**DN300 PN25 hand-operated globe valve**

**Who needs it, and why**
- Plant engineers need to throttle and shut off steam, hot water and oil by hand in crowded plant rooms.
- The product is a flanged, straight-pattern globe valve with a handwheel. It is bolted between two pipe flanges, stem up.

**Market**
- 300 a year. A middle-priced industrial valve: cost matters, but not above safe shut-off.

**Must fit**
- Flanges to EN 1092-1, DN300 PN25: 485 mm across, raised face 395 mm, 16 holes of 30 mm on a 430 mm circle, off the centre lines.
- Pipework set out for 760 mm face to face, shorter than the 850 mm of EN 558. A reduced bore is accepted.
- At most 1,200 mm above the pipe axis when open, and a wheel of at most 850 mm.
- Mass at most 550 kg.

**Duty**
- 25 bar cold, with pressure falling as temperature rises, up to 350 °C.
- Flow always runs the same way; the direction may be marked.
- Clockwise shuts. The valve stays where it is set.

**Operation**
- At most 400 N at the rim while moving against the full 25 bar.
- At most 15 turns from shut to open.
- Operators will heave with up to 1,000 N at the rim at either end of travel. Nothing may yield.

**Tightness**
- Shell test at 37.5 bar, and no visible seat leakage, to EN 12266-1.
- The stem seal can be tightened in service.

**The maker**
- A steel foundry with its own machine shop.
- Its lathe takes work up to 300 mm long.
- It cannot cut large threads in the big castings, only small tapped holes.

The designer's answer:

**What the wheel and the pressure do**

The operator's 1,000 N and the 25 bar give the main loads. A 250 mm seat at 25 bar carries 49,090 mm² × 2.5 = 123 kN. The wheel's force comes on top of that when the valve is shut.

**1. A 250 mm seat in a short body**

The pot is 334 mm wide inside. Between its outside and the back of each end flange there are only 154 mm in which the passage can turn.
- A full 300 mm seat with the same rim round its disc would leave 5 mm between disc and pot.
- A wider pot would take length from the necks and add mass at the bonnet joint.

I take a 250 mm seat. One neck brings the flow in above it, and the other carries it away underneath. The disc lifts 92 mm. A quarter of the seat's bore, 62.5 mm, would match the seat's area at the ring gap, but the flow also has to get round the disc.

**2. Moving a 123 kN disc by hand**

I choose a Tr46x8 screw. With friction of 0.15, its torque is thrust × 21 mm × tan(3.5° + 8.8°), or thrust × 4.58 mm.
- *Plain disc:* 123 kN needs 562 Nm, or 1,590 N on this wheel. The limit is 400 N.
- *Plain disc with a 4:1 gearbox:* the force comes down to about 400 N, but 92 mm of lift takes 46 turns. The limit is 15.
- *Balanced disc with a pilot:* chosen.

The disc carries a 273.5 mm piston in a 274 mm bore. The stem first lifts a small pilot, by up to 12 mm, which drains the room above the piston. Fully lifted, the pilot opens 2π × 25.5 × 8.6 = 1,380 mm², while the ring gap round the piston leaks about 215 mm². Fully drained, the force left, taken over the whole 274 mm bore, is 2.5 × (58,965 − 49,090) = 25 kN, upward. That takes 114 Nm, or 322 N at the rim.

The price is one-way flow, which the brief allows. An arrow cast on the pot shows the way.

**3. A disc that finds its own seat**

The seat's cone stands 30° from the axis and is only 6 mm high, so it can be lapped. Pressure and wheel together put 200 kN on 2,760 mm² of projected area, or 73 MPa. The disc hangs loosely on the pilot. Four ribs guide its rim, two at the front and two at the back, clear of the inlet. The piston's bore guides the top.

Seat ring and disc are 13Cr stainless steel. The pilot is harder than the disc (42 against 34 HRC), so that the two faces do not gall.

**4. Screw outside, wheel at a fixed height**

The screw stays out of the steam, and the wheel does not rise. A bronze stem nut turns between two thrust ball bearings. A plain collar would add 25 kN × 0.15 × 39.5 mm = 148 Nm and bring the rim force to 740 N.

The thread is left-hand, so clockwise shuts. A clamp on two stem flats slides on ribs inside the yoke and stops the stem from turning.

The wheel is 750 mm across, which leaves about a fifth of the 400 N for packing friction.

**5. A stem longer than the lathe**

Pilot, stem and screw together are 839 mm long. I make them as three pieces with ground spigots. The screw is 298 mm long with its spigot, and the stem between is 443 mm of ground bar, whose sockets have to be bored on the mill.

A heave of 1,000 N gives 354 Nm, or 77 kN. Shoulders carry this when closing. Against the backseat, one solid 16 mm dowel at each joint carries it in double shear: 77,000 / 402 = 192 MPa.

**6. Holding 25 bar at the joints**

Pressure on the 380 mm gasket recess gives 284 kN, and the wheel adds 77 kN. Sixteen M24 studs tightened to about 74 kN each hold 1.18 MN. The spiral-wound gasket lies captive in a recess.

Six graphite rings seal the stem. Two swing eyebolts squeeze them, with about 13 mm of take-up left. At full lift the pilot's upper cone closes on a backseat below the packing.

The bonnet and yoke are one casting, so the stuffing box and the bearing housing can be bored in line.

**7. Mass where it works**

The general wall is 20 mm. The pot's mouth grows to 50 mm, where it carries the gasket and the piston's bore. Two pierced webs stiffen the necks.

**How the pieces are made**
- **Body and bonnet:** cast steel, sand cast with cores, then machined. They need draft, rounded junctions and flat seats for the nuts.
- **Disc nut with piston:** cast steel, turned and nickel-plated. Its dish stays as cast.
- **Handwheel:** ductile iron, sand cast, bored and keyed.
- **Disc:** forged 13Cr, turned, hardened and ground.
- **Pilot, stem and screw:** 13Cr bar, hardened and ground, with reliefs for the wheel at the spigots.
- **Seat ring, backseat bush, gland sleeve, retainer and wheel nut:** turned from bar. The ring and the bush are welded in, since no large thread can be cut in the castings.
- **Stem nut:** bronze, turned and threaded.
- **Gland flange and clamp halves:** milled from S355 plate.

**Bought parts**

Gasket, packing, studs, nuts, eyebolts, hinge pins with washers and clips, 51114 bearings, dowels, spring pin, key, screws and grease nipple. The bolting of bonnet and gland is unplated, because it runs too hot for zinc.

**Order of assembly**
1. Weld in the seat ring, then cut and lap its cone. Weld the backseat bush into the bonnet.
2. Join pilot, stem and screw with the dowels. Stand the pilot on the disc, pass the disc nut down over the stem, screw it home and pin it.
3. Lay the gland sleeve and flange in through the yoke's window, and pin on the eyebolts.
4. Pass the stem up through the bonnet, and lay the cut packing rings round it.
5. Fit the lower bearing, stem nut, upper bearing and retainer, then the guide clamp and the gland nuts.
6. Lay the gasket, lower the bonnet with its disc into the bore, and tighten the studs crosswise.
7. Fit nipple, key, wheel, wheel nut and set screw. Run the full stroke, then test with water.

**Check against the brief**

| Target | Verdict |
|---|---|
| Flanges; 760 mm face to face | Met: 485 mm across, face 395 mm, 16 holes of 30 mm on 430 mm; 760 mm |
| 1,200 mm above the axis, open | Met: 947 + 104 = 1,051 mm |
| Wheel at most 850 mm | Met: 750 mm |
| 550 kg | Met by estimate: 462 kg |
| 15 turns | Met: 104 / 8 = 13 |
| 400 N while moving | To be tested: 322 N before packing friction. If the packing drags on the stem with more than 6 kN, the wheel must grow towards 850 mm |
| 1,000 N at either end | Missed by estimate: local peaks in the bonnet pass its yield. The dowels are to be recalculated and tested (below) |
| Clockwise shuts; holds its setting | Met for the stem: left-hand thread, 3.5° lead angle, below a greased screw's friction angle of at least 6°. The disc has 12 mm of play on the pilot, so its steadiness is to be tested |
| 37.5 bar shell; seat leakage | Shell not ready to test: the bonnet's estimated peaks pass its yield, so it must be thickened first (below). Seat leakage to be tested |
| 350 °C | Not shown: stresses in body, bonnet and studs must be set against their hot yield, then the valve tested hot |
| Seal tightened in service | Met: about 13 mm of take-up |
| Cost at 300 a year | Not costed; due before release |

**Weak spots I accept, all but those of the bonnet, the dowels and the unsteady disc**
- The way past the open disc is estimated at 37,300 mm², equal to a 218 mm bore and narrower than the seat. No higher flow should be quoted until it is measured.
- At 760 mm, the valve cannot replace one of standard length without a make-up piece.
- Flow from below would lift the disc with 123 kN, more than the 77 kN of a full heave.
- Each end of a dowel has at most 5.5 mm of stem wall to bear on. That is over 430 MPa in a full heave against the backseat, and about 960 MPa at the end where the tapered lead leaves only 2.5 mm, if that end carries half. A freshly greased screw, with a friction angle of 6°, would raise the pull from 77 to about 101 kN, so the joint must be recalculated for that load, and given more wall if it would yield. The first stem then gets a proof pull to it.
- The oval necks bend under pressure. Local peaks are estimated at 187 MPa in the shell test, against a yield of 250. The bonnet's peaks, at the stud holes and the yoke's foot, are estimated at 310 MPa, above that yield. The bonnet must be thickened there before release, until a new stress calculation keeps every peak below yield in the shell test and in a heave of 101 kN on the hot valve. The model still has the bonnet without this thickening.
- The disc may be unsteady when it throttles steam, and should be watched on the first valve. Its forces over the whole lift must be worked out before that; if it hunts, the 12 mm of play must be cut or taken up by a spring.

design.py (build123d, millimetres) builds the pieces and their assembly, and ends with product, the parts list, where each made piece names the folder of its shop programs. Its other words: bodies: what moves as one, the first standing still; joins: how the copies of a body hold; joints: a tree, each at 0 in the pose drawn; holds_by: the pair that keeps a setting, or hand, or load; stops: copies that meet at the end of a range; couples: gears, screws, belts and cables; followers: pushed along until they touch; order: each copy with the way it comes from, and how far; show: about six seconds of the product at work; stands: false if it is held, hung or bolted down; mounted: what a wall, door or bench holds; in_place: wound, tied or threaded where it sits; yearly: how many are made in a year; spec: the ratings, loads, sizes and flows of such a product; turn: leaves its place by turning. Part 1 of 2:

FILE: design.py
"""Flanged globe valve DN300 PN25: outside screw and yoke, sliding stem, balanced disc with a pilot. Drawn shut; the flow comes from above the seat."""
from functools import cache
from math import hypot, radians, sqrt, tan

from build123d import *


# Body; heights are from the pipe's axis
LENGTH, BORE, WALL, DRAFT = 760, 300, 20, 1.5  # a short pattern with a reduced bore; the usual length of EN 558 is 850
FLANGE_D, FLANGE_C, FACE_D, FACE_H = 485, 34, 395, 4  # EN 1092-1 PN25 DN300 with raised face B1; 34 from the face to the nuts' seats
HOLES, BOLT_CIRCLE, BOLT_HOLE, SPOT_D = 16, 430, 30, 51  # EN 1092-1, for M27 bolts off the centre lines
END_T, BACK_DRAFT, FLANGE_T = 35, 2.2, 40  # the end flanges' rims, whose backs are drafted from the parting, and those of the bonnet joint
FLANGE_BACK = LENGTH / 2 - FACE_H - END_T
HUB_R, HUB_L, HUB_TOE_R = 172, 31, 189
LAND_R, LAND_H = 194, 6  # inside the faced backs of the bonnet joint's flanges
POT_R, POT_BOTTOM, NECK_TOP = 187, -14, 335
STUD_CIRCLE, STUD_D, STUD_HOLE, STUD_L, STUD_PROUD = 435, 24, 26, 150, 15
RECESS_D, RECESS_H, JOINT_GAP = 380, 8, 4  # male and female joint
GASKET_D, GASKET_BORE, GASKET_T = RECESS_D - 0.4, 334, 3.3  # with its inner ring
DECK_TOP, DECK_R, DECK_SLOPE_TOP = 35, 152, 85  # the dividing wall
GUIDE_D, GUIDE_Z, LEAD_IN = 274, 225, 1.5  # the pot's mouth is thickened inward, and bored as the piston's cylinder
GUIDE_RIB_X, GUIDE_RIB_T, GUIDE_RIB_Z = 49, 22, 50  # four ribs carry that bore on down to the disc
ARROW_Z, ARROW_H = 215, 3
ARROW = [(20, -6), (20, 6), (-40, 6), (-40, 18), (-80, 0), (-40, -18), (-40, -6)]  # the way of the flow, cast on the pot's back
# The necks as upright ellipses: x, half width, bottom, top
LOWER_NECK = [(-330, 166, -163, 163), (-285, 165, -152, 146), (-240, 167, -162, 120), (-190, 170, -187, 92), (-130, 170, -210, 72), (-65, 168, -220, 66),
              (0, 164, -212, 70), (60, 148, -186, 74), (105, 120, -148, 72), (138, 88, -104, 60), (162, 48, -52, 36), (170, 18, -8, 26)]
UPPER_NECK = [(30, 152, 40, 262), (90, 174, 30, 258), (150, 179, 2, 248), (205, 177, -56, 229), (255, 171, -110, 200), (292, 166, -140, 173), (330, 166, -163, 163)]
LOWER_BLEND, UPPER_BLEND = 11, 35
WEB_T, WEB_HOLE_R = 24, 12
WEBS = [([(-305, 140), (-178, 232), (-178, 70)], [(-278, 126), (-193, 184), (-198, 84)]),  # outline and hole of each web
        ([(105, -142), (285, -117), (200, 0), (105, -20)], [(162, -101), (240, -92), (190, -42), (170, -48)])]

# Seat, disc and pilot
CONE, FINE_PITCH, RELIEF = tan(radians(30)), 2, 4
SEAT_BORE, SEAT_D, SEAT_H, SEAT_CONE_H, SEAT_Z = 250, 272, 28, 6, 17  # as wide as the necks' passages; a larger disc would choke the pot
DISC_D, DISC_T, DISC_CONE_H, DISC_H = GUIDE_D - 0.5, 40, 26, 80
DISC_TIP_R = DISC_D / 2 - DISC_CONE_H * CONE
PORT_D, PORT_CONE_H = 50, 3  # the pilot's seat, at 45 degrees
REGISTER_D, REGISTER_H, DISC_THREAD = 122, 18, 120  # the disc's boss centres the disc nut below its M120x2
BOSS_D = REGISTER_D - 0.08
DISC_NUT_D, DISC_NUT_H, PISTON_H, PISTON_WALL, SHOULDER_T = 148, 185, 55, 17, 20
DISC_PIN_D, DISC_PIN_L, DISC_PIN_WALL, DISC_PIN_DEPTH = 8, 24, 1.5, 14  # ISO 8752; it locks the disc nut in a blind hole of the register
VENTS, VENT_D, VENT_CIRCLE = 8, 16, 100
PILOT_BORE, PILOT_D, PILOT_TIP_D, PILOT_COLLAR_D, PILOT_COLLAR_TOP = 64, 62, 46, 80, 29
PILOT_LIFT, DISC_LIFT = 12, 92
STROKE = PILOT_LIFT + DISC_LIFT

# Bonnet; heights are from its flange's underside
SPIGOT_D, SPIGOT_H = RECESS_D - 0.3, JOINT_GAP + RECESS_H - GASKET_T
DOME_TOP, DOME_T = 74, 28
YOKE_W, YOKE_T, YOKE_BOTTOM, YOKE_TOP, YOKE_EDGE = 230, 74, 82, 412, 7
WINDOW_W, WINDOW_BOTTOM, WINDOW_TOP, WINDOW_R = 158, 150, 365, 18
FOOT_W, FOOT_T, FOOT_BLEND, RIB_X, RIB_T = 228, 48, 8, 60, 18
HEAD_D, HEAD_TOP, HEAD_BLEND = 142, 506, 14
BOX_D, BOX_BORE, BOX_BOTTOM = 104, 68, 24
LUG_Y, LUG_Z, LUG_R, LUG_GAP, LUG_W, HINGE_D = 88, 130, 20, 22, 68, 16
NIPPLE_Z, NIPPLE_THREAD = 459, 16

# Stem and its seals. The lathe takes 300 mm, so the screw is a piece of its own, spigoted and pinned to the stem
STEM_D, STEM_TOP, STEM_LEAD_IN = 48, 352, 1
SCREW_D, LEAD, SCREW_L, FLANK, BACKLASH = 46, 8, 256, 15, 0.15  # Tr46x8 LH, ISO 2904
SCREW_PITCH_D, SCREW_ROOT_D = SCREW_D - LEAD / 2, SCREW_D - LEAD - 1
SOCKET_D, SOCKET_L, TANG_L = 34, 48, 42  # plain ground tangs, which turn in their sockets until the pin enters
TANG_D = SOCKET_D - 0.03
PIN_D, PIN_AT, PIN_L, PIN_LEAD = 16, 21, 45, 3  # ISO 8734; the shoulders carry the closing thrust, the pins pull and torque
PIN_HOLE = PIN_D - 0.01  # a press fit for the m6 pin
BUSH_D, BUSH_HEAD, BUSH_L, BUSH_BORE, BACKSEAT_H = 88, 16, 50, STEM_D + 0.5, 5
PACKING_H, PACKING_RINGS = 10, 6
SLEEVE_H, SLEEVE_COLLAR_D, SLEEVE_COLLAR_H = 39, 78, 8
GLAND_D, GLAND_T, GLAND_BORE, GLAND_EAR_R, GLAND_HOLE = 100, 25, 51, 21, 18
CLAMP_Z, CLAMP_L, CLAMP_H, CLAMP_T, CLAMP_R, CLAMP_GAP, CLAMP_FILLET = 212, 140, 35, 33, 40, 4, 7.5
FLATS, CLAMP_BOLT_X, CLAMP_BOLT_L, CLAMP_HOLE, FORK_PLAY = 40, 40, 80, 13.5, 1.5

# Drive
BEARING_BORE, BEARING_D, BEARING_H, BALL_D, BALLS = 70, 95, 18, 9.525, 24  # ISO 104 51114
NUT_COLLAR_D, NUT_COLLAR_H, NUT_TAIL, JOURNAL_D, END_PLAY = 88, 20, 40, BEARING_BORE - 0.2, 0.3
NUT_ROOT_D, NUT_THREAD_L, NUT_CLEAR_D = SCREW_D + 1, 80, 50
NUT_BORE = 40  # 38 in the standard, opened to pass the threading bar
HOUSING_D, RETAINER_D = BEARING_D, 132
RETAINER_SCREWS, RETAINER_CIRCLE, CAP_D, CAP_L, CAP_SINK, CAP_TAP = 8, 112, 8, 25, 9, 19
WHEEL_D, RIM_D, RIM_Z, KNOBS, NOTCH, SPOKES, SPOKE_W, SPOKE_T = 750, 42, 66, 48, 5, 6, 40, 26
WHEEL_HUB_H, WHEEL_BORE, WHEEL_GAP = 48, 66, 2
PULLER_D, PULLER_SPAN = 8, 122  # two tapped holes that hold the wheel on the mill, and later take a puller
RIM_R = (WHEEL_D - RIM_D) / 2
KEY_W, KEY_H, KEY_L, KEY_SINK, KEY_RISE = 14, 9, 45, 5.5, 3.8  # DIN 6885
WHEEL_THREAD, WHEEL_NUT_D, WHEEL_NUT_H, SLOTS, SLOT_W, SLOT_DEPTH, SLOT_H = 64, 108, 28, 4, 14, 6, 14
LOCK_D, LOCK_L, LOCK_R = 8, 25, 43  # the set screw that locks the wheel nut stands upright, on the wheel's hub
GREASE_D = 6  # through the stem nut's collar to the screw
CLIP_GROOVE, CLIP_D, CLIP_T, CLIP_AT, HINGE_L = 12, 23, 1.3, 74, 80  # DIN 6799 on the hinge pins
HEX = {12: (18, 12), 16: (24, 14.8), 24: (36, 21.5)}  # the nuts: across flats, height

# Where the pieces stand
AXIS_Z = FLANGE_D / 2
BONNET_Z = AXIS_Z + NECK_TOP + JOINT_GAP
DISC_Z = AXIS_Z + SEAT_Z + SEAT_H - SEAT_CONE_H - (SEAT_BORE / 2 - DISC_TIP_R) / CONE
PILOT_Z = DISC_Z + DISC_H - PORT_CONE_H - (PORT_D - PILOT_TIP_D) / 2
DISC_NUT_Z = DISC_Z + DISC_T
SHOULDER_Z = PILOT_Z + PILOT_COLLAR_TOP + PILOT_LIFT - DISC_NUT_Z  # in the disc nut, where the pilot lifts it
BUSH_Z = BONNET_Z + BOX_BOTTOM
STEM_Z = BUSH_Z - BUSH_HEAD + BACKSEAT_H + (BUSH_BORE - STEM_D) / 2 - STROKE
SCREW_Z = BONNET_Z + STEM_TOP
PILOT_L, STEM_L, FLATS_Z = STEM_Z - PILOT_Z, SCREW_Z - STEM_Z, BONNET_Z + CLAMP_Z - STEM_Z
SLEEVE_Z = BUSH_Z + BUSH_L + PACKING_RINGS * PACKING_H
HEAD_FLOOR = NIPPLE_Z - NUT_COLLAR_H / 2 - BEARING_H
RETAINER_H = HEAD_TOP - (HEAD_FLOOR + 2 * BEARING_H + NUT_COLLAR_H + END_PLAY)
NUT_Z = BONNET_Z + HEAD_FLOOR + BEARING_H  # the underside of the stem nut's collar
WHEEL_Z = BONNET_Z + HEAD_TOP + WHEEL_GAP
NUT_SHOULDER = WHEEL_Z - NUT_Z
NUT_TOP, KEY_Z = NUT_SHOULDER + WHEEL_HUB_H + WHEEL_NUT_H, NUT_SHOULDER + WHEEL_HUB_H / 2 - 0.5
NUT_PHASE = (SCREW_Z + LEAD / 2 - NUT_Z) % LEAD  # where the nut's groove crosses +x
BASE, TOP = (Align.CENTER, Align.CENTER, Align.MIN), (Align.CENTER, Align.CENTER, Align.MAX)


def outline(*corners, plane=Plane.XZ):
    """A polygon as a sketch; a corner with a third number is rounded."""
    with BuildSketch() as sketch:
        Polygon(*[c[:2] for c in corners], align=None)
        for x, z, radius in (c for c in corners if len(c) == 3):
            fillet(sketch.vertices().sort_by_distance((x, z, 0))[0], radius)
    return plane * sketch.sketch


def ring_of(circle, count=HOLES):
    """Places on a bolt circle, off the centre lines."""
    return PolarLocations(circle / 2, count, start_angle=180 / count)


def rims(part, z):
    """The circular edges at height z, smallest first."""
    return part.edges().filter_by(GeomType.CIRCLE).filter_by_position(Axis.Z, z - 0.01, z + 0.01).sort_by(SortBy.RADIUS)


def neck(rows, wall=0):
    """A neck lofted along x or, with a wall, the passage in it."""
    with BuildPart() as duct:
        for before, (x, half, low, high), after in zip(rows[:1] + rows, rows[:-2] if wall and rows[-1][1] < 2 * wall else rows, rows[1:] + rows[-1:]):
            side, floor, roof = (wall * hypot(1, (after[k] - before[k]) / (after[0] - before[0])) for k in (1, 2, 3))
            with BuildSketch(Plane.YZ.offset(x)), Locations((0, (low + floor + high - roof) / 2)):
                Ellipse(half - side, min(half - side, (high - roof - low - floor) / 2))
        loft()
    return duct.part


def groove_width(d, root_d):
    """Width of the trapezoidal groove at diameter d."""
    return LEAD / 2 + BACKLASH + tan(radians(FLANK)) * (abs(d - root_d) - abs(SCREW_PITCH_D - root_d))


def grooves(root_d, mouth_d, start, turns):
    """Single turns of the left-hand trapezoidal groove."""
    half = [(d / 2, groove_width(d, root_d) / 2) for d in (root_d, mouth_d)]
    with BuildPart() as turn:
        sweep(outline(*half, *[(r, -w) for r, w in half[::-1]]), Edge.make_helix(LEAD, LEAD, SCREW_PITCH_D / 2, lefthand=True), is_frenet=True)
    return [Pos(0, 0, start + k * LEAD) * turn.part for k in range(turns)]


def tang(z, way, stock):
    """Corners of the tang that goes into the stem, with a relief for the grinding wheel at its root."""
    r, root = TANG_D / 2 + stock, SOCKET_D / 2 - 0.5
    return [(root, z), (root, z + way * RELIEF), (r, z + way * RELIEF), (r, z + way * (TANG_L - 1.5 - stock)), (TANG_D / 2 - 1.5, z + way * TANG_L), (0, z + way * TANG_L)]


@cache
def body_shell():
    """The body's outside, without its flanges."""
    land = NECK_TOP - FLANGE_T - LAND_H
    with BuildPart() as shell:
        revolve(outline((0, POT_BOTTOM), (POT_R, POT_BOTTOM, 12), (POT_R, land - 4, 6), (LAND_R, land), (LAND_R, NECK_TOP - 10), (0, NECK_TOP - 10)))
        add(neck(UPPER_NECK))
        fillet(shell.edges(Select.NEW), UPPER_BLEND)
        add(neck(LOWER_NECK))
        fillet(shell.edges(Select.NEW), LOWER_BLEND)
        hub = [(-HUB_L - 10, 0), (-HUB_L - 10, HUB_R - 28), (-HUB_L + 6, HUB_R, 14), (-6, HUB_R + 2, 6), (3, HUB_TOE_R), (10, HUB_TOE_R), (10, 0)]
        for side in (-1, 1):
            revolve(outline(*[(side * (FLANGE_BACK + x), *rest) for x, *rest in hub]), Axis.X)
        for edge, hole in WEBS:
            extrude(outline(*edge) - outline(*[(*p, WEB_HOLE_R) for p in hole]), WEB_T / 2, both=True, taper=2 * DRAFT)
        arrow = extrude(outline(*[(x, ARROW_Z + z) for x, z in ARROW]), 2 * POT_R, dir=(0, 1, 0), mode=Mode.PRIVATE)
        add(arrow & Cylinder(POT_R + ARROW_H, NECK_TOP, align=BASE, mode=Mode.PRIVATE))
    return shell.part


@cache
def body_room(stock=0):
    # The S-shaped passage, with stock left in the seat's throat and the guide bore
    inside, throat, guide = POT_R - WALL, SEAT_BORE / 2 - stock, GUIDE_D / 2 - stock
    with BuildPart() as ribs:
        with BuildSketch(Plane.XZ.offset(inside)), Locations((0, (GUIDE_RIB_Z + NECK_TOP) / 2)), GridLocations(2 * GUIDE_RIB_X, 0, 2, 1):
            RectangleRounded(GUIDE_RIB_T + 2, NECK_TOP - GUIDE_RIB_Z, 6)
        extrude(amount=-inside / 2, taper=DRAFT)
        mirror(about=Plane.XZ)
        Cylinder(guide, NECK_TOP, align=BASE, mode=Mode.SUBTRACT)
    with BuildPart() as room:
        add(neck(LOWER_NECK, WALL))
        revolve(outline((0, 0), (DECK_R + 10, 0, 25), (POT_R - 1, DECK_SLOPE_TOP - 8), (POT_R + 6, NECK_TOP), (0, NECK_TOP)), mode=Mode.SUBTRACT)
        add(neck(UPPER_NECK, WALL) - revolve(outline((0, -20), (DECK_R + 24, -20), (DECK_R + 2, DECK_TOP, 8), (0, DECK_TOP)), mode=Mode.PRIVATE))
        revolve(outline((0, -40), (throat - 15, -40), (throat, -15), (throat, DECK_TOP), (DECK_R, DECK_TOP, 6), (inside, DECK_SLOPE_TOP, 40),
                        (inside, GUIDE_Z - inside + GUIDE_D / 2, 20), (guide, GUIDE_Z + stock), (guide, NECK_TOP), (0, NECK_TOP)))
        add(ribs.part, mode=Mode.SUBTRACT)
        mouth = [(FLANGE_BACK - 40, 0), (FLANGE_BACK - 40, BORE / 2 - 36), (FLANGE_BACK - 12, BORE / 2, 20), (LENGTH / 2, BORE / 2), (LENGTH / 2, 0)]
        for side in (-1, 1):
            revolve(outline(*[(side * x, *rest) for x, *rest in mouth]), Axis.X)
    return room.part


def end_flange():
    r = FLANGE_D / 2 + 1
    with BuildPart() as flange:
        extrude(outline((-r, BACK_DRAFT), (0, -BACK_DRAFT), (r, BACK_DRAFT), (r, END_T), (-r, END_T), plane=Plane.YZ), r, both=True)
        Cylinder(FLANGE_D / 2, 3 * END_T, mode=Mode.INTERSECT)
        with Locations((0, 0, END_T)):
            Cylinder(FACE_D / 2, FACE_H, align=BASE)
        with Locations((0, 0, END_T + FACE_H - FLANGE_C)), ring_of(BOLT_CIRCLE):
            Cylinder(BOLT_HOLE / 2, END_T, align=BASE, mode=Mode.SUBTRACT)
            Cylinder(SPOT_D / 2, END_T, align=TOP, mode=Mode.SUBTRACT)
    return flange.part


def make_body():
    with BuildPart() as body:
        add(body_shell())
        with Locations(*[Plane((side * FLANGE_BACK, 0, 0), x_dir=(0, 0, 1), z_dir=(side, 0, 0)) for side in (-1, 1)]):
            add(end_flange())
        with Locations((0, 0, NECK_TOP)):
            Cylinder(FLANGE_D / 2, FLANGE_T, align=TOP)
            Hole(RECESS_D / 2, RECESS_H)
            with ring_of(STUD_CIRCLE):
                Hole(STUD_HOLE / 2, FLANGE_T)
        add(body_room(), mode=Mode.SUBTRACT)
        with Locations((0, 0, SEAT_Z)):
            Cylinder(SEAT_D / 2, SEAT_H, align=BASE, mode=Mode.SUBTRACT)
        chamfer([rims(body, NECK_TOP)[HOLES], rims(body, NECK_TOP - RECESS_H)[0]], LEAD_IN)
    return body.part


def yoke():
    """The frame and its head, with the ribs on which the guide clamp slides."""
    w, x = YOKE_W / 2, WINDOW_W / 2
    with BuildPart() as frame:
        extrude(outline((-w, YOKE_BOTTOM, 72), (w, YOKE_BOTTOM, 72), (w, YOKE_TOP, 44), (-w, YOKE_TOP, 44)), YOKE_T / 2, both=True, taper=DRAFT)
        window = outline((-x, WINDOW_BOTTOM, WINDOW_R), (x, WINDOW_BOTTOM, WINDOW_R), (x, WINDOW_TOP, WINDOW_R), (-x, WINDOW_TOP, WINDOW_R))
        extrude(window, YOKE_T / 2, both=True, taper=-DRAFT, mode=Mode.SUBTRACT)
        fillet(frame.edges().group_by(Axis.Y)[0] + frame.edges().group_by(Axis.Y)[-1], YOKE_EDGE)
        revolve(outline((0, WINDOW_TOP - 5), (HEAD_D / 2, WINDOW_TOP - 1, 4), (HEAD_D / 2, HEAD_TOP), (0, HEAD_TOP)))
        fillet(frame.edges(Select.NEW).filter_by(lambda e: e.center().Z > WINDOW_TOP + 2), HEAD_BLEND)
        for side in (-1, 1):
            rib = [(RIB_X, WINDOW_BOTTOM - 9), (x + 9, WINDOW_BOTTOM - 9), (x + 9, WINDOW_TOP + 9), (RIB_X, WINDOW_TOP + 9)]
            extrude(outline(*[(side * u, v) for u, v in rib]), RIB_T / 2, both=True, taper=DRAFT)
    return frame.part


def lugs():
    """The forks in which the eyebolts swing."""
    rise, gap = LUG_Y * tan(radians(DRAFT)), LUG_GAP / 2
    slot = [(0.5 - gap, LUG_Y - LUG_R + 1, 3), (gap - 0.5, LUG_Y - LUG_R + 1, 3), (gap + 0.6, LUG_Y + LUG_R + 1), (-gap - 0.6, LUG_Y + LUG_R + 1)]
    with BuildPart() as forks:
        with BuildSketch(Plane.XZ), Locations((0, LUG_Z - 2)):
            Rectangle(LUG_W + 2 * rise, 2 * (LUG_R + rise))
        extrude(amount=LUG_Y + LUG_R, both=True, taper=DRAFT)
        fillet(forks.edges().filter_by(lambda e: abs(e.center().Y) > LUG_Y and abs(e.center().X) < 1), LUG_R - 1)
        for side in (-1, 1):
            extrude(outline(*[(x, side * y, *rest) for x, y, *rest in slot], plane=Plane.XY.offset(LUG_Z)), 2 * LUG_R, both=True, mode=Mode.SUBTRACT)
    return forks.part


@cache
def bonnet_shell():
    """Dome, stuffing box, yoke and lugs, without the flange."""
    with BuildPart() as foot:
        extrude(outline((-FOOT_W / 2, FLANGE_T), (FOOT_W / 2, FLANGE_T), (FOOT_W / 2 - 2, WINDOW_BOTTOM - 8), (2 - FOOT_W / 2, WINDOW_BOTTOM - 8)), FOOT_T / 2, both=True, taper=DRAFT)
        fillet(foot.edges().filter_by(lambda e: abs(e.center().Y) > FOOT_T / 3 and abs(e.center().X) > FOOT_W / 3), YOKE_EDGE)
        revolve(outline((0, FLANGE_T), (BOX_D / 2, FLANGE_T), (BOX_D / 2, WINDOW_BOTTOM + 1, 4), (0, WINDOW_BOTTOM + 4)))
    with BuildPart() as shell:
        with BuildSketch(Plane.XZ):
            with BuildLine():
                crown = TangentArc((0, DOME_TOP), (LAND_R, FLANGE_T + LAND_H), tangent=(1, 0))
                Polyline(crown @ 1, (LAND_R, 10), (0, 10), crown @ 0)
            make_face()
        revolve()
        add(foot.part)
        fillet(shell.edges(Select.NEW), FOOT_BLEND)
        add([yoke(), lugs()])
    return shell.part


def bonnet_room(stock=0):
    # The hollow under the dome, round the stuffing box's foot
    inside, foot = POT_R - WALL, BOX_BOTTOM - stock
    with BuildPart() as room:
        revolve(outline((0, -SPIGOT_H), (inside, -SPIGOT_H), (inside, FLANGE_T - 16, 14), (BOX_D / 2 + 4, DOME_TOP - DOME_T, 8), (BOX_D / 2, foot), (0, foot)))
    return room.part


def box_mouth():
    # The cast funnel that leads the packing into the stuffing box
    with BuildPart() as mouth, Locations((0, 0, WINDOW_BOTTOM + 5)):
        Cone(BOX_BORE / 2 - 4, BOX_BORE / 2 + 4, 14, align=TOP)
    return mouth.part

def make_bonnet():
    with BuildPart() as bonnet:
        Cylinder(FLANGE_D / 2, FLANGE_T, align=BASE)
        with ring_of(STUD_CIRCLE):
            Hole(STUD_HOLE / 2)
        Cylinder(SPIGOT_D / 2, SPIGOT_H, align=TOP)
        chamfer(rims(bonnet, -SPIGOT_H), LEAD_IN)
        add(bonnet_shell())
        add(bonnet_room(), mode=Mode.SUBTRACT)
        Cylinder(BOX_BORE / 2, WINDOW_BOTTOM + 10, align=BASE, mode=Mode.SUBTRACT)
        add(box_mouth(), mode=Mode.SUBTRACT)
        with Locations((0, 0, HEAD_TOP)):
            Hole(RETAINER_D / 2, RETAINER_H)
            Hole(HOUSING_D / 2, HEAD_TOP - HEAD_FLOOR)
            Hole(BEARING_BORE / 2, HEAD_TOP - WINDOW_TOP + 10)
            with ring_of(RETAINER_CIRCLE, RETAINER_SCREWS):
                Hole(CAP_D / 2, RETAINER_H + CAP_TAP)
                Hole(3.4, RETAINER_H + CAP_TAP + 4)
        with Locations(*[Location((0, side * LUG_Y, LUG_Z), (0, 90, 0)) for side in (-1, 1)]):
            Cylinder(HINGE_D / 2, LUG_W + 10, mode=Mode.SUBTRACT)
        with Locations(Location((0, -HEAD_D / 2, NIPPLE_Z), (90, 0, 0))):
            Hole(NIPPLE_THREAD / 2, 30)
    return bonnet.part


def spoke_line():
    with BuildLine(Plane.XZ) as path:
        TangentArc((RIM_R, RIM_Z), (50, WHEEL_HUB_H / 2 - 4), tangent=(-1, 0))
    return path.edge()


@cache
def wheel_casting():
    """Hub, dished spokes, and a rim of knobs with finger notches between them."""
    path = spoke_line()
    with BuildPart() as spoke:
        with BuildSketch(Plane(path @ 0, x_dir=(0, 1, 0), z_dir=path % 0)):
            Ellipse(SPOKE_W / 2, SPOKE_T / 2)
        sweep(path=path)
    with BuildPart() as knob:
        for k, notch in enumerate((NOTCH, NOTCH / 5, 0, NOTCH / 5, NOTCH)):
            with BuildSketch(Plane.XZ.rotated((0, 0, (k - 2) * 90 / KNOBS))), Locations((RIM_R - notch / 2, RIM_Z)):
                Circle((RIM_D - notch) / 2)
        loft()
    with BuildPart() as wheel:
        revolve(outline((0, 0), (HEAD_D / 2 - 1, 0), (HEAD_D / 2 + 1, WHEEL_HUB_H), (0, WHEEL_HUB_H)))
        with PolarLocations(0, KNOBS):
            add(knob.part)
        with PolarLocations(0, SPOKES):
            add(spoke.part)
        fillet(wheel.edges(Select.NEW).filter_by(lambda e: e.center().length < HEAD_D), 5)
    return wheel.part


def make_handwheel():
    with BuildPart() as wheel:
        add(wheel_casting())
        Hole(WHEEL_BORE / 2)
        with GridLocations(0, PULLER_SPAN, 1, 2):
            Hole(PULLER_D / 2)
        with Locations((WHEEL_BORE / 2, 0, 0)):
            Box(2 * KEY_RISE, KEY_W, WHEEL_HUB_H, align=BASE, mode=Mode.SUBTRACT)
    return wheel.part


def make_seat_ring(stock=0):
    """Its narrow cone is cut and lapped once it is welded in."""
    r = SEAT_BORE / 2
    with BuildPart() as ring:
        revolve(outline((r, 0), (SEAT_D / 2 - 0.1, 0), (SEAT_D / 2 - 0.1, SEAT_H), (r + (SEAT_CONE_H - stock) * CONE, SEAT_H), (r, SEAT_H - SEAT_CONE_H + stock)))
        chamfer(rims(ring, 0)[-1], 1)
    return ring.part


def disc_blank(stock=0):
    """Below, the cone and the rim that runs on the body's ribs; on top of the boss, the pilot's seat."""
    r, port, register, boss, step = DISC_D / 2 + stock, PORT_D / 2, BOSS_D / 2 + stock, DISC_THREAD / 2, DISC_T + REGISTER_H
    with BuildPart() as disc:
        revolve(outline((port, 0), (DISC_TIP_R + stock, 0), (r, DISC_CONE_H), (r, DISC_T), (register, DISC_T), (register, step), (boss - 1.5, step), (boss - 1.5, step + RELIEF),
                        (boss, step + RELIEF), (boss, DISC_H), (port + PORT_CONE_H - stock, DISC_H), (port, DISC_H - PORT_CONE_H + stock)))
        chamfer(rims(disc, DISC_T)[-1], 1.5 + stock)
        chamfer(rims(disc, DISC_H)[-1], 1.5)
    return disc.part


def make_disc():
    with BuildPart() as disc:
        add(disc_blank())
        with Locations(Location((0, BOSS_D / 2, DISC_T + REGISTER_H / 2), (-90, 0, 0))):
            Hole(DISC_PIN_D / 2, DISC_PIN_DEPTH)
    return disc.part


def piston_faces():
    """Corners of the disc nut's outside and of the dish in its top, which stay as cast."""
    r, neck_r, land, floor = DISC_D / 2, DISC_NUT_D / 2, DISC_NUT_H - PISTON_H, SHOULDER_Z + SHOULDER_T
    return [(neck_r, 0), (neck_r + 2, SHOULDER_Z + 2, 20), (r, land)], [(r - PISTON_WALL, DISC_NUT_H), (r - PISTON_WALL - 2, land + 11, 12), (neck_r - 11, floor, 8), (0, floor)]


def disc_nut_blank():
    outside, dish = piston_faces()
    minor = (DISC_THREAD - FINE_PITCH) / 2
    with BuildPart() as nut:
        revolve(outline((0, SHOULDER_Z), (minor, SHOULDER_Z), (minor, REGISTER_H + 2), (REGISTER_D / 2, REGISTER_H), (REGISTER_D / 2, 0), *outside, (DISC_D / 2, DISC_NUT_H), *dish))
        Hole(PILOT_BORE / 2)
        chamfer([rims(nut, 0)[0], rims(nut, DISC_NUT_H)[-1]], 1.5)
    return nut.part


def make_disc_nut():
    """A cap nut over the pilot, whose head is the piston that balances the disc: the open pilot drains the room above it through the vents."""
    with BuildPart() as nut:
        add(disc_nut_blank())
        Cylinder(DISC_THREAD / 2, DISC_H - DISC_T + RELIEF, align=BASE, mode=Mode.SUBTRACT)
        with Locations((0, 0, SHOULDER_Z)), ring_of(VENT_CIRCLE, VENTS):
            Cylinder(VENT_D / 2, 2 * SHOULDER_T, align=BASE, mode=Mode.SUBTRACT)
        with Locations(Location((0, 0, REGISTER_H / 2), (-90, 0, 0))):
            Cylinder(DISC_PIN_D / 2, DISC_NUT_D, align=BASE, mode=Mode.SUBTRACT)
    return nut.part


def pilot_blank(stock=0):
    tip, collar, r = PILOT_TIP_D / 2 + stock, PILOT_COLLAR_D / 2, PILOT_D / 2
    with BuildPart() as pilot:
        revolve(outline((0, 0), (tip, 0), (collar, collar - tip), (collar, PILOT_COLLAR_TOP), (r, PILOT_COLLAR_TOP),
                        (r, PILOT_L - r + STEM_D / 2 + stock), (STEM_D / 2 + stock, PILOT_L), *tang(PILOT_L, 1, stock)))
        chamfer(rims(pilot, PILOT_COLLAR_TOP)[-1], 1)
    return pilot.part


def make_pilot():
    """Below, the cone that shuts the disc's port; above, the cone that meets the backseat."""
    with BuildPart() as pilot:
        add(pilot_blank())
        with Locations(Location((0, 0, PILOT_L + PIN_AT), (0, 90, 0))):
            Hole(PIN_HOLE / 2)
    return pilot.part


def make_stem():
    r = STEM_D / 2
    with BuildPart() as stem:
        revolve(outline((0, 0), (r, 0), (r, STEM_L - STEM_LEAD_IN / CONE), (r - STEM_LEAD_IN, STEM_L), (0, STEM_L)))
        with Locations(Location((0, 0, STEM_L)), Location((0, 0, 0), (180, 0, 0))):
            Hole(SOCKET_D / 2, SOCKET_L)
        with Locations(*[Location((0, 0, z), (0, 90, 0)) for z in (PIN_AT, STEM_L - PIN_AT)]):
            Hole(PIN_HOLE / 2)
        with Locations((0, 0, FLATS_Z - 0.1)), GridLocations(0, FLATS + 10, 1, 2):
            Box(STEM_D, 10, CLAMP_H + 0.2, align=BASE, mode=Mode.SUBTRACT)
    return stem.part


def stem_screw_blank(stock=0):
    with BuildPart() as screw:
        revolve(outline(*tang(0, -1, stock)[::-1], (SCREW_D / 2, 0), (SCREW_D / 2, SCREW_L), (0, SCREW_L)))
        chamfer(rims(screw, SCREW_L), 2)
    return screw.part


def make_stem_screw():
    with BuildPart() as screw:
        add(stem_screw_blank())
        for turn in grooves(SCREW_ROOT_D, SCREW_D + 1, -LEAD, SCREW_L // LEAD + 3):
            add(turn, mode=Mode.SUBTRACT)
        with Locations(Location((0, 0, -PIN_AT), (0, 90, 0))):
            Hole(PIN_HOLE / 2)
    return screw.part


def make_backseat_bush():
    # Welded in, as the mill cuts no thread of this size
    r, shank = BUSH_BORE / 2, BOX_BORE / 2 - 0.05
    with BuildPart() as bush:
        revolve(outline((r, BACKSEAT_H - BUSH_HEAD), (r + BACKSEAT_H, -BUSH_HEAD), (BUSH_D / 2, -BUSH_HEAD), (BUSH_D / 2, 0), (shank, 0), (shank, BUSH_L), (r, BUSH_L)))
        chamfer([rims(bush, -BUSH_HEAD)[-1], rims(bush, BUSH_L)[-1]], 1)
    return bush.part


def make_gland_sleeve():
    with BuildPart() as sleeve:
        Cylinder(BOX_BORE / 2 - 0.15, SLEEVE_H, align=BASE)
        with Locations((0, 0, SLEEVE_H)):
            Cylinder(SLEEVE_COLLAR_D / 2, SLEEVE_COLLAR_H, align=TOP)
        Hole(BUSH_BORE / 2)
        chamfer(rims(sleeve, 0) + rims(sleeve, SLEEVE_H), 1)
    return sleeve.part


def make_gland_flange():
    r = GLAND_D / 2
    sine = (r - GLAND_EAR_R) / LUG_Y
    with BuildPart() as flange:
        extrude(outline((r / sqrt(1 - sine**2), 0, r), (0, r / sine, GLAND_EAR_R), (-r / sqrt(1 - sine**2), 0, r), (0, -r / sine, GLAND_EAR_R), plane=Plane.XY), GLAND_T)
        Hole(GLAND_BORE / 2)
        with GridLocations(0, 2 * LUG_Y, 1, 2):
            Hole(GLAND_HOLE / 2)
    return flange.part


def clamp_outline():
    """A notch for the stem's flat, and at each end half of the fork that straddles the yoke's rib."""
    tine, notch, end = RIB_T / 2 + FORK_PLAY, STEM_D / 2 + 0.3, CLAMP_L / 2
    half = [(notch, FLATS / 2, CLAMP_FILLET), (notch, CLAMP_GAP / 2), (RIB_X - CLAMP_FILLET, CLAMP_GAP / 2), (RIB_X - CLAMP_FILLET, tine, CLAMP_FILLET), (end, tine), (end, CLAMP_T, 3)]
    with BuildSketch() as strap:
        Circle(CLAMP_R)
        split(bisect_by=Plane.XZ.offset(-CLAMP_T + 2), keep=Keep.BOTTOM)
        add(outline(*half, *[(-x, *rest) for x, *rest in half[::-1]], plane=Plane.XY))
        fillet(strap.vertices().filter_by_position(Axis.Y, CLAMP_T - 0.1, CLAMP_T + 0.1).filter_by(lambda v: abs(v.X) < CLAMP_R), CLAMP_FILLET)
    return strap.sketch


def make_guide_clamp():
    with BuildPart() as clamp:
        extrude(clamp_outline(), CLAMP_H, dir=(0, 0, 1))
        with Locations(Plane.XZ), Locations((0, CLAMP_H / 2)), GridLocations(2 * CLAMP_BOLT_X, 0, 2, 1):
            Hole(CLAMP_HOLE / 2)
    return clamp.part


def stem_nut_blank():
    journal, race, seat, r = JOURNAL_D / 2, BEARING_BORE / 2, WHEEL_BORE / 2 - 0.025, WHEEL_THREAD / 2
    neck_z = NUT_SHOULDER + WHEEL_HUB_H - 1
    with BuildPart() as nut:
        revolve(outline((0, -NUT_TAIL), (journal, -NUT_TAIL), (journal, -11), (race, -10), (race, 0), (NUT_COLLAR_D / 2, 0), (NUT_COLLAR_D / 2, NUT_COLLAR_H), (race, NUT_COLLAR_H),
                        (race, NUT_COLLAR_H + 10), (journal, NUT_COLLAR_H + 11), (journal, NUT_SHOULDER), (seat, NUT_SHOULDER), (seat, neck_z), (r - 1.5, neck_z),
                        (r - 1.5, neck_z + RELIEF), (r, neck_z + RELIEF), (r, NUT_TOP), (0, NUT_TOP)))
        Hole(NUT_BORE / 2)
        with Locations((0, 0, NUT_TOP - NUT_THREAD_L)):
            Cylinder(NUT_CLEAR_D / 2, NUT_TOP + NUT_TAIL, align=TOP, mode=Mode.SUBTRACT)
        chamfer(rims(nut, -NUT_TAIL) + rims(nut, NUT_TOP), 1.5)
    return nut.part


def make_stem_nut():
    first = NUT_PHASE + LEAD * ((NUT_TOP - NUT_THREAD_L) // LEAD - 2)
    with BuildPart() as nut:
        add(stem_nut_blank())
        for turn in grooves(NUT_ROOT_D, NUT_BORE - 1, first, NUT_THREAD_L // LEAD + 4):
            add(turn, mode=Mode.SUBTRACT)
        with BuildSketch(Plane.YZ.offset(WHEEL_BORE / 2 - KEY_SINK)), Locations((0, KEY_Z)):
            SlotOverall(KEY_L, KEY_W, rotation=90)
        extrude(amount=KEY_H, mode=Mode.SUBTRACT)
        with Locations(Location((0, 0, NUT_COLLAR_H / 2), (90, 0, 0))):
            Cylinder(GREASE_D / 2, NUT_COLLAR_D, align=BASE, mode=Mode.SUBTRACT)
    return nut.part


def make_retainer():
    with BuildPart() as retainer:
        Cylinder(RETAINER_D / 2 - 0.1, RETAINER_H, align=TOP)
        Hole(BEARING_BORE / 2)
        chamfer(retainer.edges().filter_by(GeomType.CIRCLE), 0.5)
        with ring_of(RETAINER_CIRCLE, RETAINER_SCREWS):
            CounterBoreHole(4.5, 7, CAP_SINK)
    return retainer.part


def wheel_nut_blank():
    with BuildPart() as nut:
        Cylinder(WHEEL_NUT_D / 2, WHEEL_NUT_H, align=BASE)
        Hole(WHEEL_THREAD / 2)
        chamfer(nut.edges().filter_by(GeomType.CIRCLE), 1.5)
    return nut.part


def make_wheel_nut():
    with BuildPart() as nut:
        add(wheel_nut_blank())
        with BuildSketch(Plane.XY.offset(WHEEL_NUT_H)), ring_of(WHEEL_NUT_D, SLOTS):  # for a hook spanner
            RectangleRounded(2 * SLOT_DEPTH, SLOT_W, 3.2)
        extrude(amount=-SLOT_H, mode=Mode.SUBTRACT)
        with Locations((0, LOCK_R, WHEEL_NUT_H)):
            Hole(LOCK_D / 2)
    return nut.part


# Bought parts
def make_ring(outside, bore, height):
    """Gasket, packing ring or washer."""
    with BuildPart() as ring:
        Cylinder(outside / 2, height, align=BASE)
        Hole(bore / 2)
    return ring.part


def hexagon(flats, height):
    with BuildPart() as head:
        with BuildSketch():
            RegularPolygon(flats / 2, 6, major_radius=False)
        extrude(amount=height)
        revolve(outline((0, 0), (flats / 2, 0), (0.6 * flats, 0.08 * flats), (0.6 * flats, height - 0.08 * flats), (flats / 2, height), (0, height)), mode=Mode.INTERSECT)
    return head.part


def make_nut(d):
    with BuildPart() as nut:
        add(hexagon(*HEX[d]))
        Hole(d / 2)
    return nut.part


def make_stud(d=STUD_D, length=STUD_L):
    with BuildPart() as stud:
        Cylinder(d / 2, length, align=TOP)
        chamfer(stud.edges().filter_by(GeomType.CIRCLE).sort_by(Axis.Z)[0], 0.6)
    return stud.part


def make_clamp_bolt():
    with BuildPart() as bolt:
        add(make_stud(12, CLAMP_BOLT_L))
        add(hexagon(HEX[12][0], 7.5))
    return bolt.part


def make_retainer_screw():
    with BuildPart() as screw:
        add(make_stud(CAP_D, CAP_L))
        Cylinder(6.5, CAP_D, align=BASE)
        with BuildSketch(Plane.XY.offset(CAP_D)):
            RegularPolygon(3, 6, major_radius=False)
        extrude(amount=-4.4, mode=Mode.SUBTRACT)
    return screw.part


def make_set_screw(length):
    with BuildPart() as screw:
        add(make_stud(LOCK_D, length))
        with BuildSketch():
            RegularPolygon(2, 6, major_radius=False)
        extrude(amount=-5, mode=Mode.SUBTRACT)
    return screw.part


def make_eyebolt():
    with BuildPart() as bolt:
        Sphere(16)
        Cylinder(8, 90, align=BASE)
        chamfer(rims(bolt, 90), 1)
        Box(17, 40, 200, mode=Mode.INTERSECT)
        Cylinder(HINGE_D / 2, 20, rotation=(0, 90, 0), mode=Mode.SUBTRACT)
    return bolt.part


def make_hinge_pin():
    with BuildPart() as pin:
        r = HINGE_D / 2 - 0.05
        revolve(outline((0, 4.5), (11, 4.5), (12.5, 3), (12.5, 0), (r, 0), (r, 1 - HINGE_L), (r - 1.2, -HINGE_L), (0, -HINGE_L)))
        with Locations((0, 0, -CLIP_AT - CLIP_T - 0.025)):
            add(make_ring(HINGE_D + 1, CLIP_GROOVE, CLIP_T + 0.05), mode=Mode.SUBTRACT)
    return pin.part


def make_clip():
    with BuildPart() as clip:
        add(make_ring(CLIP_D, CLIP_GROOVE, CLIP_T))
        Box(CLIP_D, 0.85 * CLIP_GROOVE, 3 * CLIP_T, align=(Align.MIN, Align.CENTER, Align.CENTER), mode=Mode.SUBTRACT)
    return clip.part


def make_dowel_pin():
    r, end = PIN_D / 2, PIN_L / 2
    with BuildPart() as pin:
        revolve(outline((0, -end), (r - PIN_LEAD * tan(radians(15)), -end), (r, PIN_LEAD - end), (r, end, 1.3), (0, end)))
    return pin.part


def make_disc_pin():
    """Its slot lies in the line of the load."""
    with BuildPart() as pin:
        Cylinder(DISC_PIN_D / 2, DISC_PIN_L, align=TOP)
        chamfer(pin.edges().filter_by(GeomType.CIRCLE), DISC_PIN_WALL / 2)
        Hole(DISC_PIN_D / 2 - DISC_PIN_WALL)
        Box(DISC_PIN_D, 1, DISC_PIN_L, align=(Align.MAX, Align.CENTER, Align.MAX), mode=Mode.SUBTRACT)
    return pin.part


def make_bearing_washer(bore, outside):
    with BuildPart() as washer:
        add(make_ring(outside, bore, (BEARING_H - 0.55 * BALL_D) / 2))
        fillet(rims(washer, 0), 1)
        with Locations((0, 0, BEARING_H / 2 + 0.02 * BALL_D - 0.02)):
            Torus((BEARING_BORE + BEARING_D) / 4, 0.52 * BALL_D, mode=Mode.SUBTRACT)
    return washer.part


def make_bearing_balls():
    track = (BEARING_BORE + BEARING_D) / 4
    with BuildPart() as balls:
        Cylinder(track + 0.58 * BALL_D, 0.35 * BALL_D)
        Hole(track - 0.58 * BALL_D)
        with PolarLocations(track, BALLS):
            Sphere(BALL_D / 2)
    return balls.part


def make_key():
    with BuildPart() as key:
        with BuildSketch():
            SlotOverall(KEY_L, KEY_W)
        extrude(amount=KEY_H)
        chamfer(key.edges().group_by(Axis.Z)[0] + key.edges().group_by(Axis.Z)[-1], 0.5)
    return key.part


def make_grease_nipple():
    with BuildPart() as nipple:
        add(hexagon(22, 5))
        revolve(outline((0, -8), (NIPPLE_THREAD / 2, -8), (NIPPLE_THREAD / 2, 2), (6, 2), (6, 9), (11, 9), (11, 13, 1.5), (0, 13)))
        Hole(1)
    return nipple.part


if __name__ == "__main__":
    studs = [place.position for place in ring_of(STUD_CIRCLE).locations]
    stud, stud_nut, clamp, dowel_pin = make_stud(), make_nut(STUD_D), make_guide_clamp(), make_dowel_pin()
    upper_nuts = BONNET_Z + FLANGE_T
    hinges = [Location((0, side * LUG_Y, BONNET_Z + LUG_Z)) for side in (-1, 1)]
    lug_face = LUG_W / 2 + 1.4
    clamp_bolts = [Location((side * CLAMP_BOLT_X, 0, BONNET_Z + CLAMP_Z + CLAMP_H / 2), (90, 0, 0)) for side in (-1, 1)]
    bearings = [Location((0, 0, NUT_Z - BEARING_H)), Location((0, 0, NUT_Z + NUT_COLLAR_H + BEARING_H), (180, 0, 0))]
    assembly = Compound(children=[
        Location((0, 0, AXIS_Z)) * make_body(),  # Body-1
        Location((0, 0, AXIS_Z + SEAT_Z)) * make_seat_ring(),  # Seat ring-1
        Location((0, 0, BONNET_Z - SPIGOT_H - GASKET_T)) * make_ring(GASKET_D, GASKET_BORE, GASKET_T),  # Gasket-1
        Location((0, 0, BONNET_Z)) * make_bonnet(),  # Bonnet-1
        *[Location((p.X, p.Y, upper_nuts + HEX[STUD_D][1] + STUD_PROUD)) * stud for p in studs],  # Stud
        *[Location((0, 0, upper_nuts)) * place * Rot(0, 0, 30) * stud_nut for place in ring_of(STUD_CIRCLE).locations],  # Upper nut
        *[Location((0, 0, AXIS_Z + NECK_TOP - FLANGE_T)) * place * Rot(180, 0, 30) * stud_nut for place in ring_of(STUD_CIRCLE).locations],  # Lower nut
        Location((0, 0, DISC_Z)) * make_disc(),  # Disc-1
        Location((0, 0, DISC_NUT_Z)) * make_disc_nut(),  # Disc nut-1

        Location((0, DISC_NUT_D / 2, DISC_NUT_Z + REGISTER_H / 2), (-90, 0, 0)) * make_disc_pin(),  # Disc pin-1
        Location((0, 0, PILOT_Z)) * make_pilot(),  # Pilot-1
        Location((0, 0, STEM_Z)) * make_stem(),  # Stem-1
        Location((0, 0, SCREW_Z)) * make_stem_screw(),  # Stem screw-1
        *[Location((0, 0, z), (0, 90, 0)) * dowel_pin for z in (STEM_Z + PIN_AT, SCREW_Z - PIN_AT)],  # Dowel pin
        Location((0, 0, BUSH_Z)) * make_backseat_bush(),  # Backseat bush-1
        *[Location((0, 0, BUSH_Z + BUSH_L + k * PACKING_H)) * make_ring(BOX_BORE, STEM_D, PACKING_H) for k in range(PACKING_RINGS)],  # Packing ring
        Location((0, 0, SLEEVE_Z)) * make_gland_sleeve(),  # Gland sleeve-1
        Location((0, 0, SLEEVE_Z + SLEEVE_H)) * make_gland_flange(),  # Gland flange-1
        *[place * make_eyebolt() for place in hinges],  # Eyebolt
        *[Location((0, side * LUG_Y, SLEEVE_Z + SLEEVE_H + GLAND_T)) * make_nut(16) for side in (-1, 1)],  # Gland nut
        *[place * Location((-lug_face, 0, 0), (0, -90, 0)) * make_hinge_pin() for place in hinges],  # Hinge pin
        *[place * Location((lug_face, 0, 0), (0, 90, 0)) * make_ring(30, 17, 3) for place in hinges],  # Washer
        *[place * Location((CLIP_AT - lug_face, 0, 0), (0, 90, 0)) * make_clip() for place in hinges],  # Clip
        *[Location((0, 0, BONNET_Z + CLAMP_Z), (0, 0, turn)) * clamp for turn in (180, 0)],  # Guide clamp
        *[place * Location((0, 0, CLAMP_T)) * make_clamp_bolt() for place in clamp_bolts],  # Clamp bolt
        *[place * Location((0, 0, -CLAMP_T), (180, 0, 0)) * make_nut(12) for place in clamp_bolts],  # Clamp nut
        *[place * make_bearing_washer(BEARING_BORE + 2, BEARING_D - 0.02) for place in bearings],  # Bearing housing washer
        *[place * Location((0, 0, BEARING_H / 2)) * make_bearing_balls() for place in bearings],  # Bearing balls
        *[place * Location((0, 0, BEARING_H), (180, 0, 0)) * make_bearing_washer(BEARING_BORE, BEARING_D - 0.4) for place in bearings],  # Bearing shaft washer
        Location((0, 0, NUT_Z)) * make_stem_nut(),  # Stem nut-1
        Location((0, 0, BONNET_Z + HEAD_TOP)) * make_retainer(),  # Retainer-1
        *[Location((0, 0, BONNET_Z + HEAD_TOP - CAP_SINK)) * place * make_retainer_screw() for place in ring_of(RETAINER_CIRCLE, RETAINER_SCREWS).locations],  # Retainer screw
        Location((0, -HEAD_D / 2, BONNET_Z + NIPPLE_Z), (90, 0, 0)) * make_grease_nipple(),  # Grease nipple-1
        Location((WHEEL_BORE / 2 - KEY_SINK, 0, NUT_Z + KEY_Z), (0, 90, 0)) * make_key(),  # Key-1
        Location((0, 0, WHEEL_Z)) * make_handwheel(),  # Handwheel-1
        Location((0, 0, WHEEL_Z + WHEEL_HUB_H)) * make_wheel_nut(),  # Wheel nut-1
        Location((0, LOCK_R, WHEEL_Z + WHEEL_HUB_H + LOCK_L)) * make_set_screw(LOCK_L),  # Set screw-1
    ])


def made(name, material, finish, *threads):
    return {name: {"folder": name.lower().replace(" ", "_"), "material": material, "finish": finish, "threads": list(threads)}}


def thread(male, d, start, end, pitch=FINE_PITCH):
    return {"male": male, "d": d, "pitch": pitch, "from": [0, 0, start], "to": [0, 0, end]}


def copies(name, count):
    return [f"{name}-{k + 1}" for k in range(count)]


def put(*names, way=(0, 0, 1), travel=60, **words):
    return {"put": list(names), "from": list(way), "travel": travel, **words}


def bearing(k):
    return [f"Bearing {part}-{k}" for part in ("housing washer", "balls", "shaft washer")]


SILVER, DOWN, UP = "#b9bec4 paint", (0, 0, -1), [0, 0, 1]
BEARING = {"bought": "thrust ball bearing 51114, 70 x 95 x 18", "material": "bearing steel 100Cr6", "finish": "ground steel"}
STUD_NUT = {"bought": "hexagon nut M24, 36 across flats, ASTM A194M grade 2H, unplated", "material": "steel C45", "finish": SILVER, "threads": [thread(False, STUD_D, 0, HEX[STUD_D][1], 3)]}
TURNS = 360 * STROKE / LEAD
product = {
    "name": "Flanged globe valve DN300 PN25, reduced bore",
    "yearly": 300,
    "pieces": {
        **made("Body", "cast steel", SILVER),
        **made("Bonnet", "cast steel", SILVER),
        **made("Handwheel", "ductile iron", "#1f68b4 paint"),
        # The trim is 13Cr. The seat ring and the disc are solid, where a weld overlay is usual
        **made("Seat ring", "stainless steel 420", "stainless steel"),
        **made("Disc", "stainless steel 420", "stainless steel", thread(True, DISC_THREAD, DISC_T + REGISTER_H + RELIEF, DISC_H)),
        **made("Disc nut", "cast steel", "nickel", thread(False, DISC_THREAD, REGISTER_H + 1, DISC_H - DISC_T + RELIEF)),
        **made("Pilot", "stainless steel 420", "stainless steel"),
        **made("Stem", "stainless steel 420", "stainless steel"),
        **made("Stem screw", "stainless steel 420", "stainless steel"),
        **made("Backseat bush", "stainless steel 420", "stainless steel"),
        **made("Gland sleeve", "stainless steel 420", "stainless steel"),
        **made("Gland flange", "structural steel S355", SILVER),
        **made("Guide clamp", "structural steel S355", "#8c8884 paint"),
        **made("Stem nut", "phosphor bronze", "bronze", thread(True, WHEEL_THREAD, NUT_TOP - WHEEL_NUT_H + RELIEF - 1, NUT_TOP)),
        **made("Retainer", "steel C45", "blackened steel"),
        **made("Wheel nut", "steel C45", "blackened steel", thread(False, WHEEL_THREAD, 0, WHEEL_NUT_H)),
        # Studs and gland squeeze the gasket by 27% and the packing by 17%; both are drawn as squeezed
        "Gasket": {"bought": "spiral-wound gasket 350 x 380 x 4.5, 304 and graphite, pressed down to its solid inner ring 334 x 3.3", "material": "graphite", "finish": "dark grey", "grams": 380},
        "Packing ring": {"bought": "braided graphite packing cord, cut to an open ring 48 x 68, 12 pressed to 10", "material": "graphite", "finish": "dark grey", "grams": 29},
        # The bolting of bonnet and gland runs too hot for zinc: it is bought unplated, and painted with the finished valve
        "Stud": {"bought": "stud bolt M24x150, ASTM A193M grade B7, unplated", "material": "alloy steel 42CrMo4", "finish": SILVER, "threads": [thread(True, STUD_D, -STUD_L, 0, 3)]},
        "Upper nut": STUD_NUT, "Lower nut": STUD_NUT,
        "Eyebolt": {"bought": "swing eyebolt DIN 444 B M16x90, class 8.8, unplated", "material": "alloy steel 42CrMo4", "finish": SILVER, "threads": [thread(True, 16, 52, 90)]},
        "Gland nut": {"bought": "ISO4032 M16", "material": "steel C45", "finish": SILVER},
        "Hinge pin": {"bought": "grooved clevis pin 16 x 80 for an E-clip, grip 74, unplated", "material": "free-cutting steel", "finish": SILVER, "grams": 140},
        "Washer": {"bought": "ISO7089 M16", "material": "mild steel S235", "finish": SILVER},
        "Clip": {"bought": "DIN6799 12", "material": "spring steel", "finish": SILVER},
        "Dowel pin": {"bought": "hardened dowel pin 16 m6 x 45, stainless C1, ISO 8734", "material": "stainless steel 420", "finish": "stainless steel", "grams": 69},
        "Clamp bolt": {"bought": "ISO4017 M12x80", "finish": "blackened steel"},
        "Clamp nut": {"bought": "all-metal lock nut DIN 6925 M12, class 8", "material": "steel C45", "finish": "blackened steel", "threads": [thread(False, 12, 0, HEX[12][1], 1.75)]},
        "Bearing housing washer": BEARING, "Bearing balls": BEARING, "Bearing shaft washer": BEARING,
        "Retainer screw": {"bought": "ISO4762 M8x25", "finish": "blackened steel"},
        "Set screw": {"bought": "ISO4026 M8x25", "finish": "blackened steel"},
        "Disc pin": {"bought": "slotted spring pin ISO 8752 8 x 24 C, heavy duty, hardened stainless", "material": "stainless steel 420", "finish": "stainless steel", "grams": 5},
        "Key": {"bought": "parallel key DIN6885 A 14 x 9 x 45, steel C45", "material": "steel C45", "finish": "bright steel"},
        "Grease nipple": {"bought": "button-head grease nipple DIN 3404, M16x1.5, head 22", "material": "free-cutting steel", "finish": "blackened steel", "threads": [thread(True, NIPPLE_THREAD, -8, 0, 1.5)]},
    },
    "bodies": {
        "frame": ["Body-1"],
        "wheel": ["Handwheel-1", "Stem nut-1", "Key-1", "Wheel nut-1", "Set screw-1", *copies("Bearing shaft washer", 2)],
        "stem": ["Stem-1", "Stem screw-1", "Pilot-1", *[c for name in ("Dowel pin", "Guide clamp", "Clamp bolt", "Clamp nut") for c in copies(name, 2)]],
        "disc": ["Disc-1", "Disc nut-1", "Disc pin-1"],
        "lower cage": ["Bearing balls-1"], "upper cage": ["Bearing balls-2"],
    },
    "joins": [
        ["Seat ring-1", "Body-1", "weld"], ["Backseat bush-1", "Bonnet-1", "weld"],  # TIG all round, preheated, with 309 filler
        *[[pin, piece, "press"] for pin, end in zip(copies("Dowel pin", 2), ("Pilot-1", "Stem screw-1")) for piece in ("Stem-1", end)],
        ["Disc pin-1", "Disc nut-1", "press"], ["Disc pin-1", "Disc-1", "press"],
        *[[half, "Stem-1", "clamp"] for half in copies("Guide clamp", 2)],
    ],
    "joints": [
        {"name": "turn", "type": "hinge", "on": "frame", "moves": "wheel", "at": [0, 0, NUT_Z], "axis": UP, "range": [0, TURNS], "holds_by": ["Stem nut-1", "Stem screw-1"]},
        {"name": "lift", "type": "slide", "on": "frame", "moves": "stem", "at": [0, 0, SLEEVE_Z], "axis": UP, "range": [0, STROKE]},
        # The disc also swivels on the pilot, to find its seat
        {"name": "float", "type": "slide", "on": "stem", "moves": "disc", "at": [0, 0, DISC_Z + DISC_H], "axis": UP, "range": [-PILOT_LIFT, 0]},
        *[{"name": cage, "type": "hinge", "on": "frame", "moves": cage, "at": [0, 0, NUT_Z], "axis": UP} for cage in ("lower cage", "upper cage")],
    ],
    "couples": [{"follows": "lift", "drive": "turn", "ratio": LEAD / 360, "between": ["Stem screw-1", "Stem nut-1"], "left": True}],
    "followers": [{"joint": "float", "between": ["Disc-1", "Seat ring-1"], "toward": -1}],
    "stops": [
        {"joint": "lift", "at": 0, "between": ["Disc-1", "Seat ring-1"]},
        {"joint": "lift", "at": STROKE, "between": ["Pilot-1", "Backseat bush-1"]},
        {"joint": "float", "at": 0, "between": ["Pilot-1", "Disc-1"]},
        {"joint": "float", "at": -PILOT_LIFT, "between": ["Disc nut-1", "Pilot-1"]},
    ],
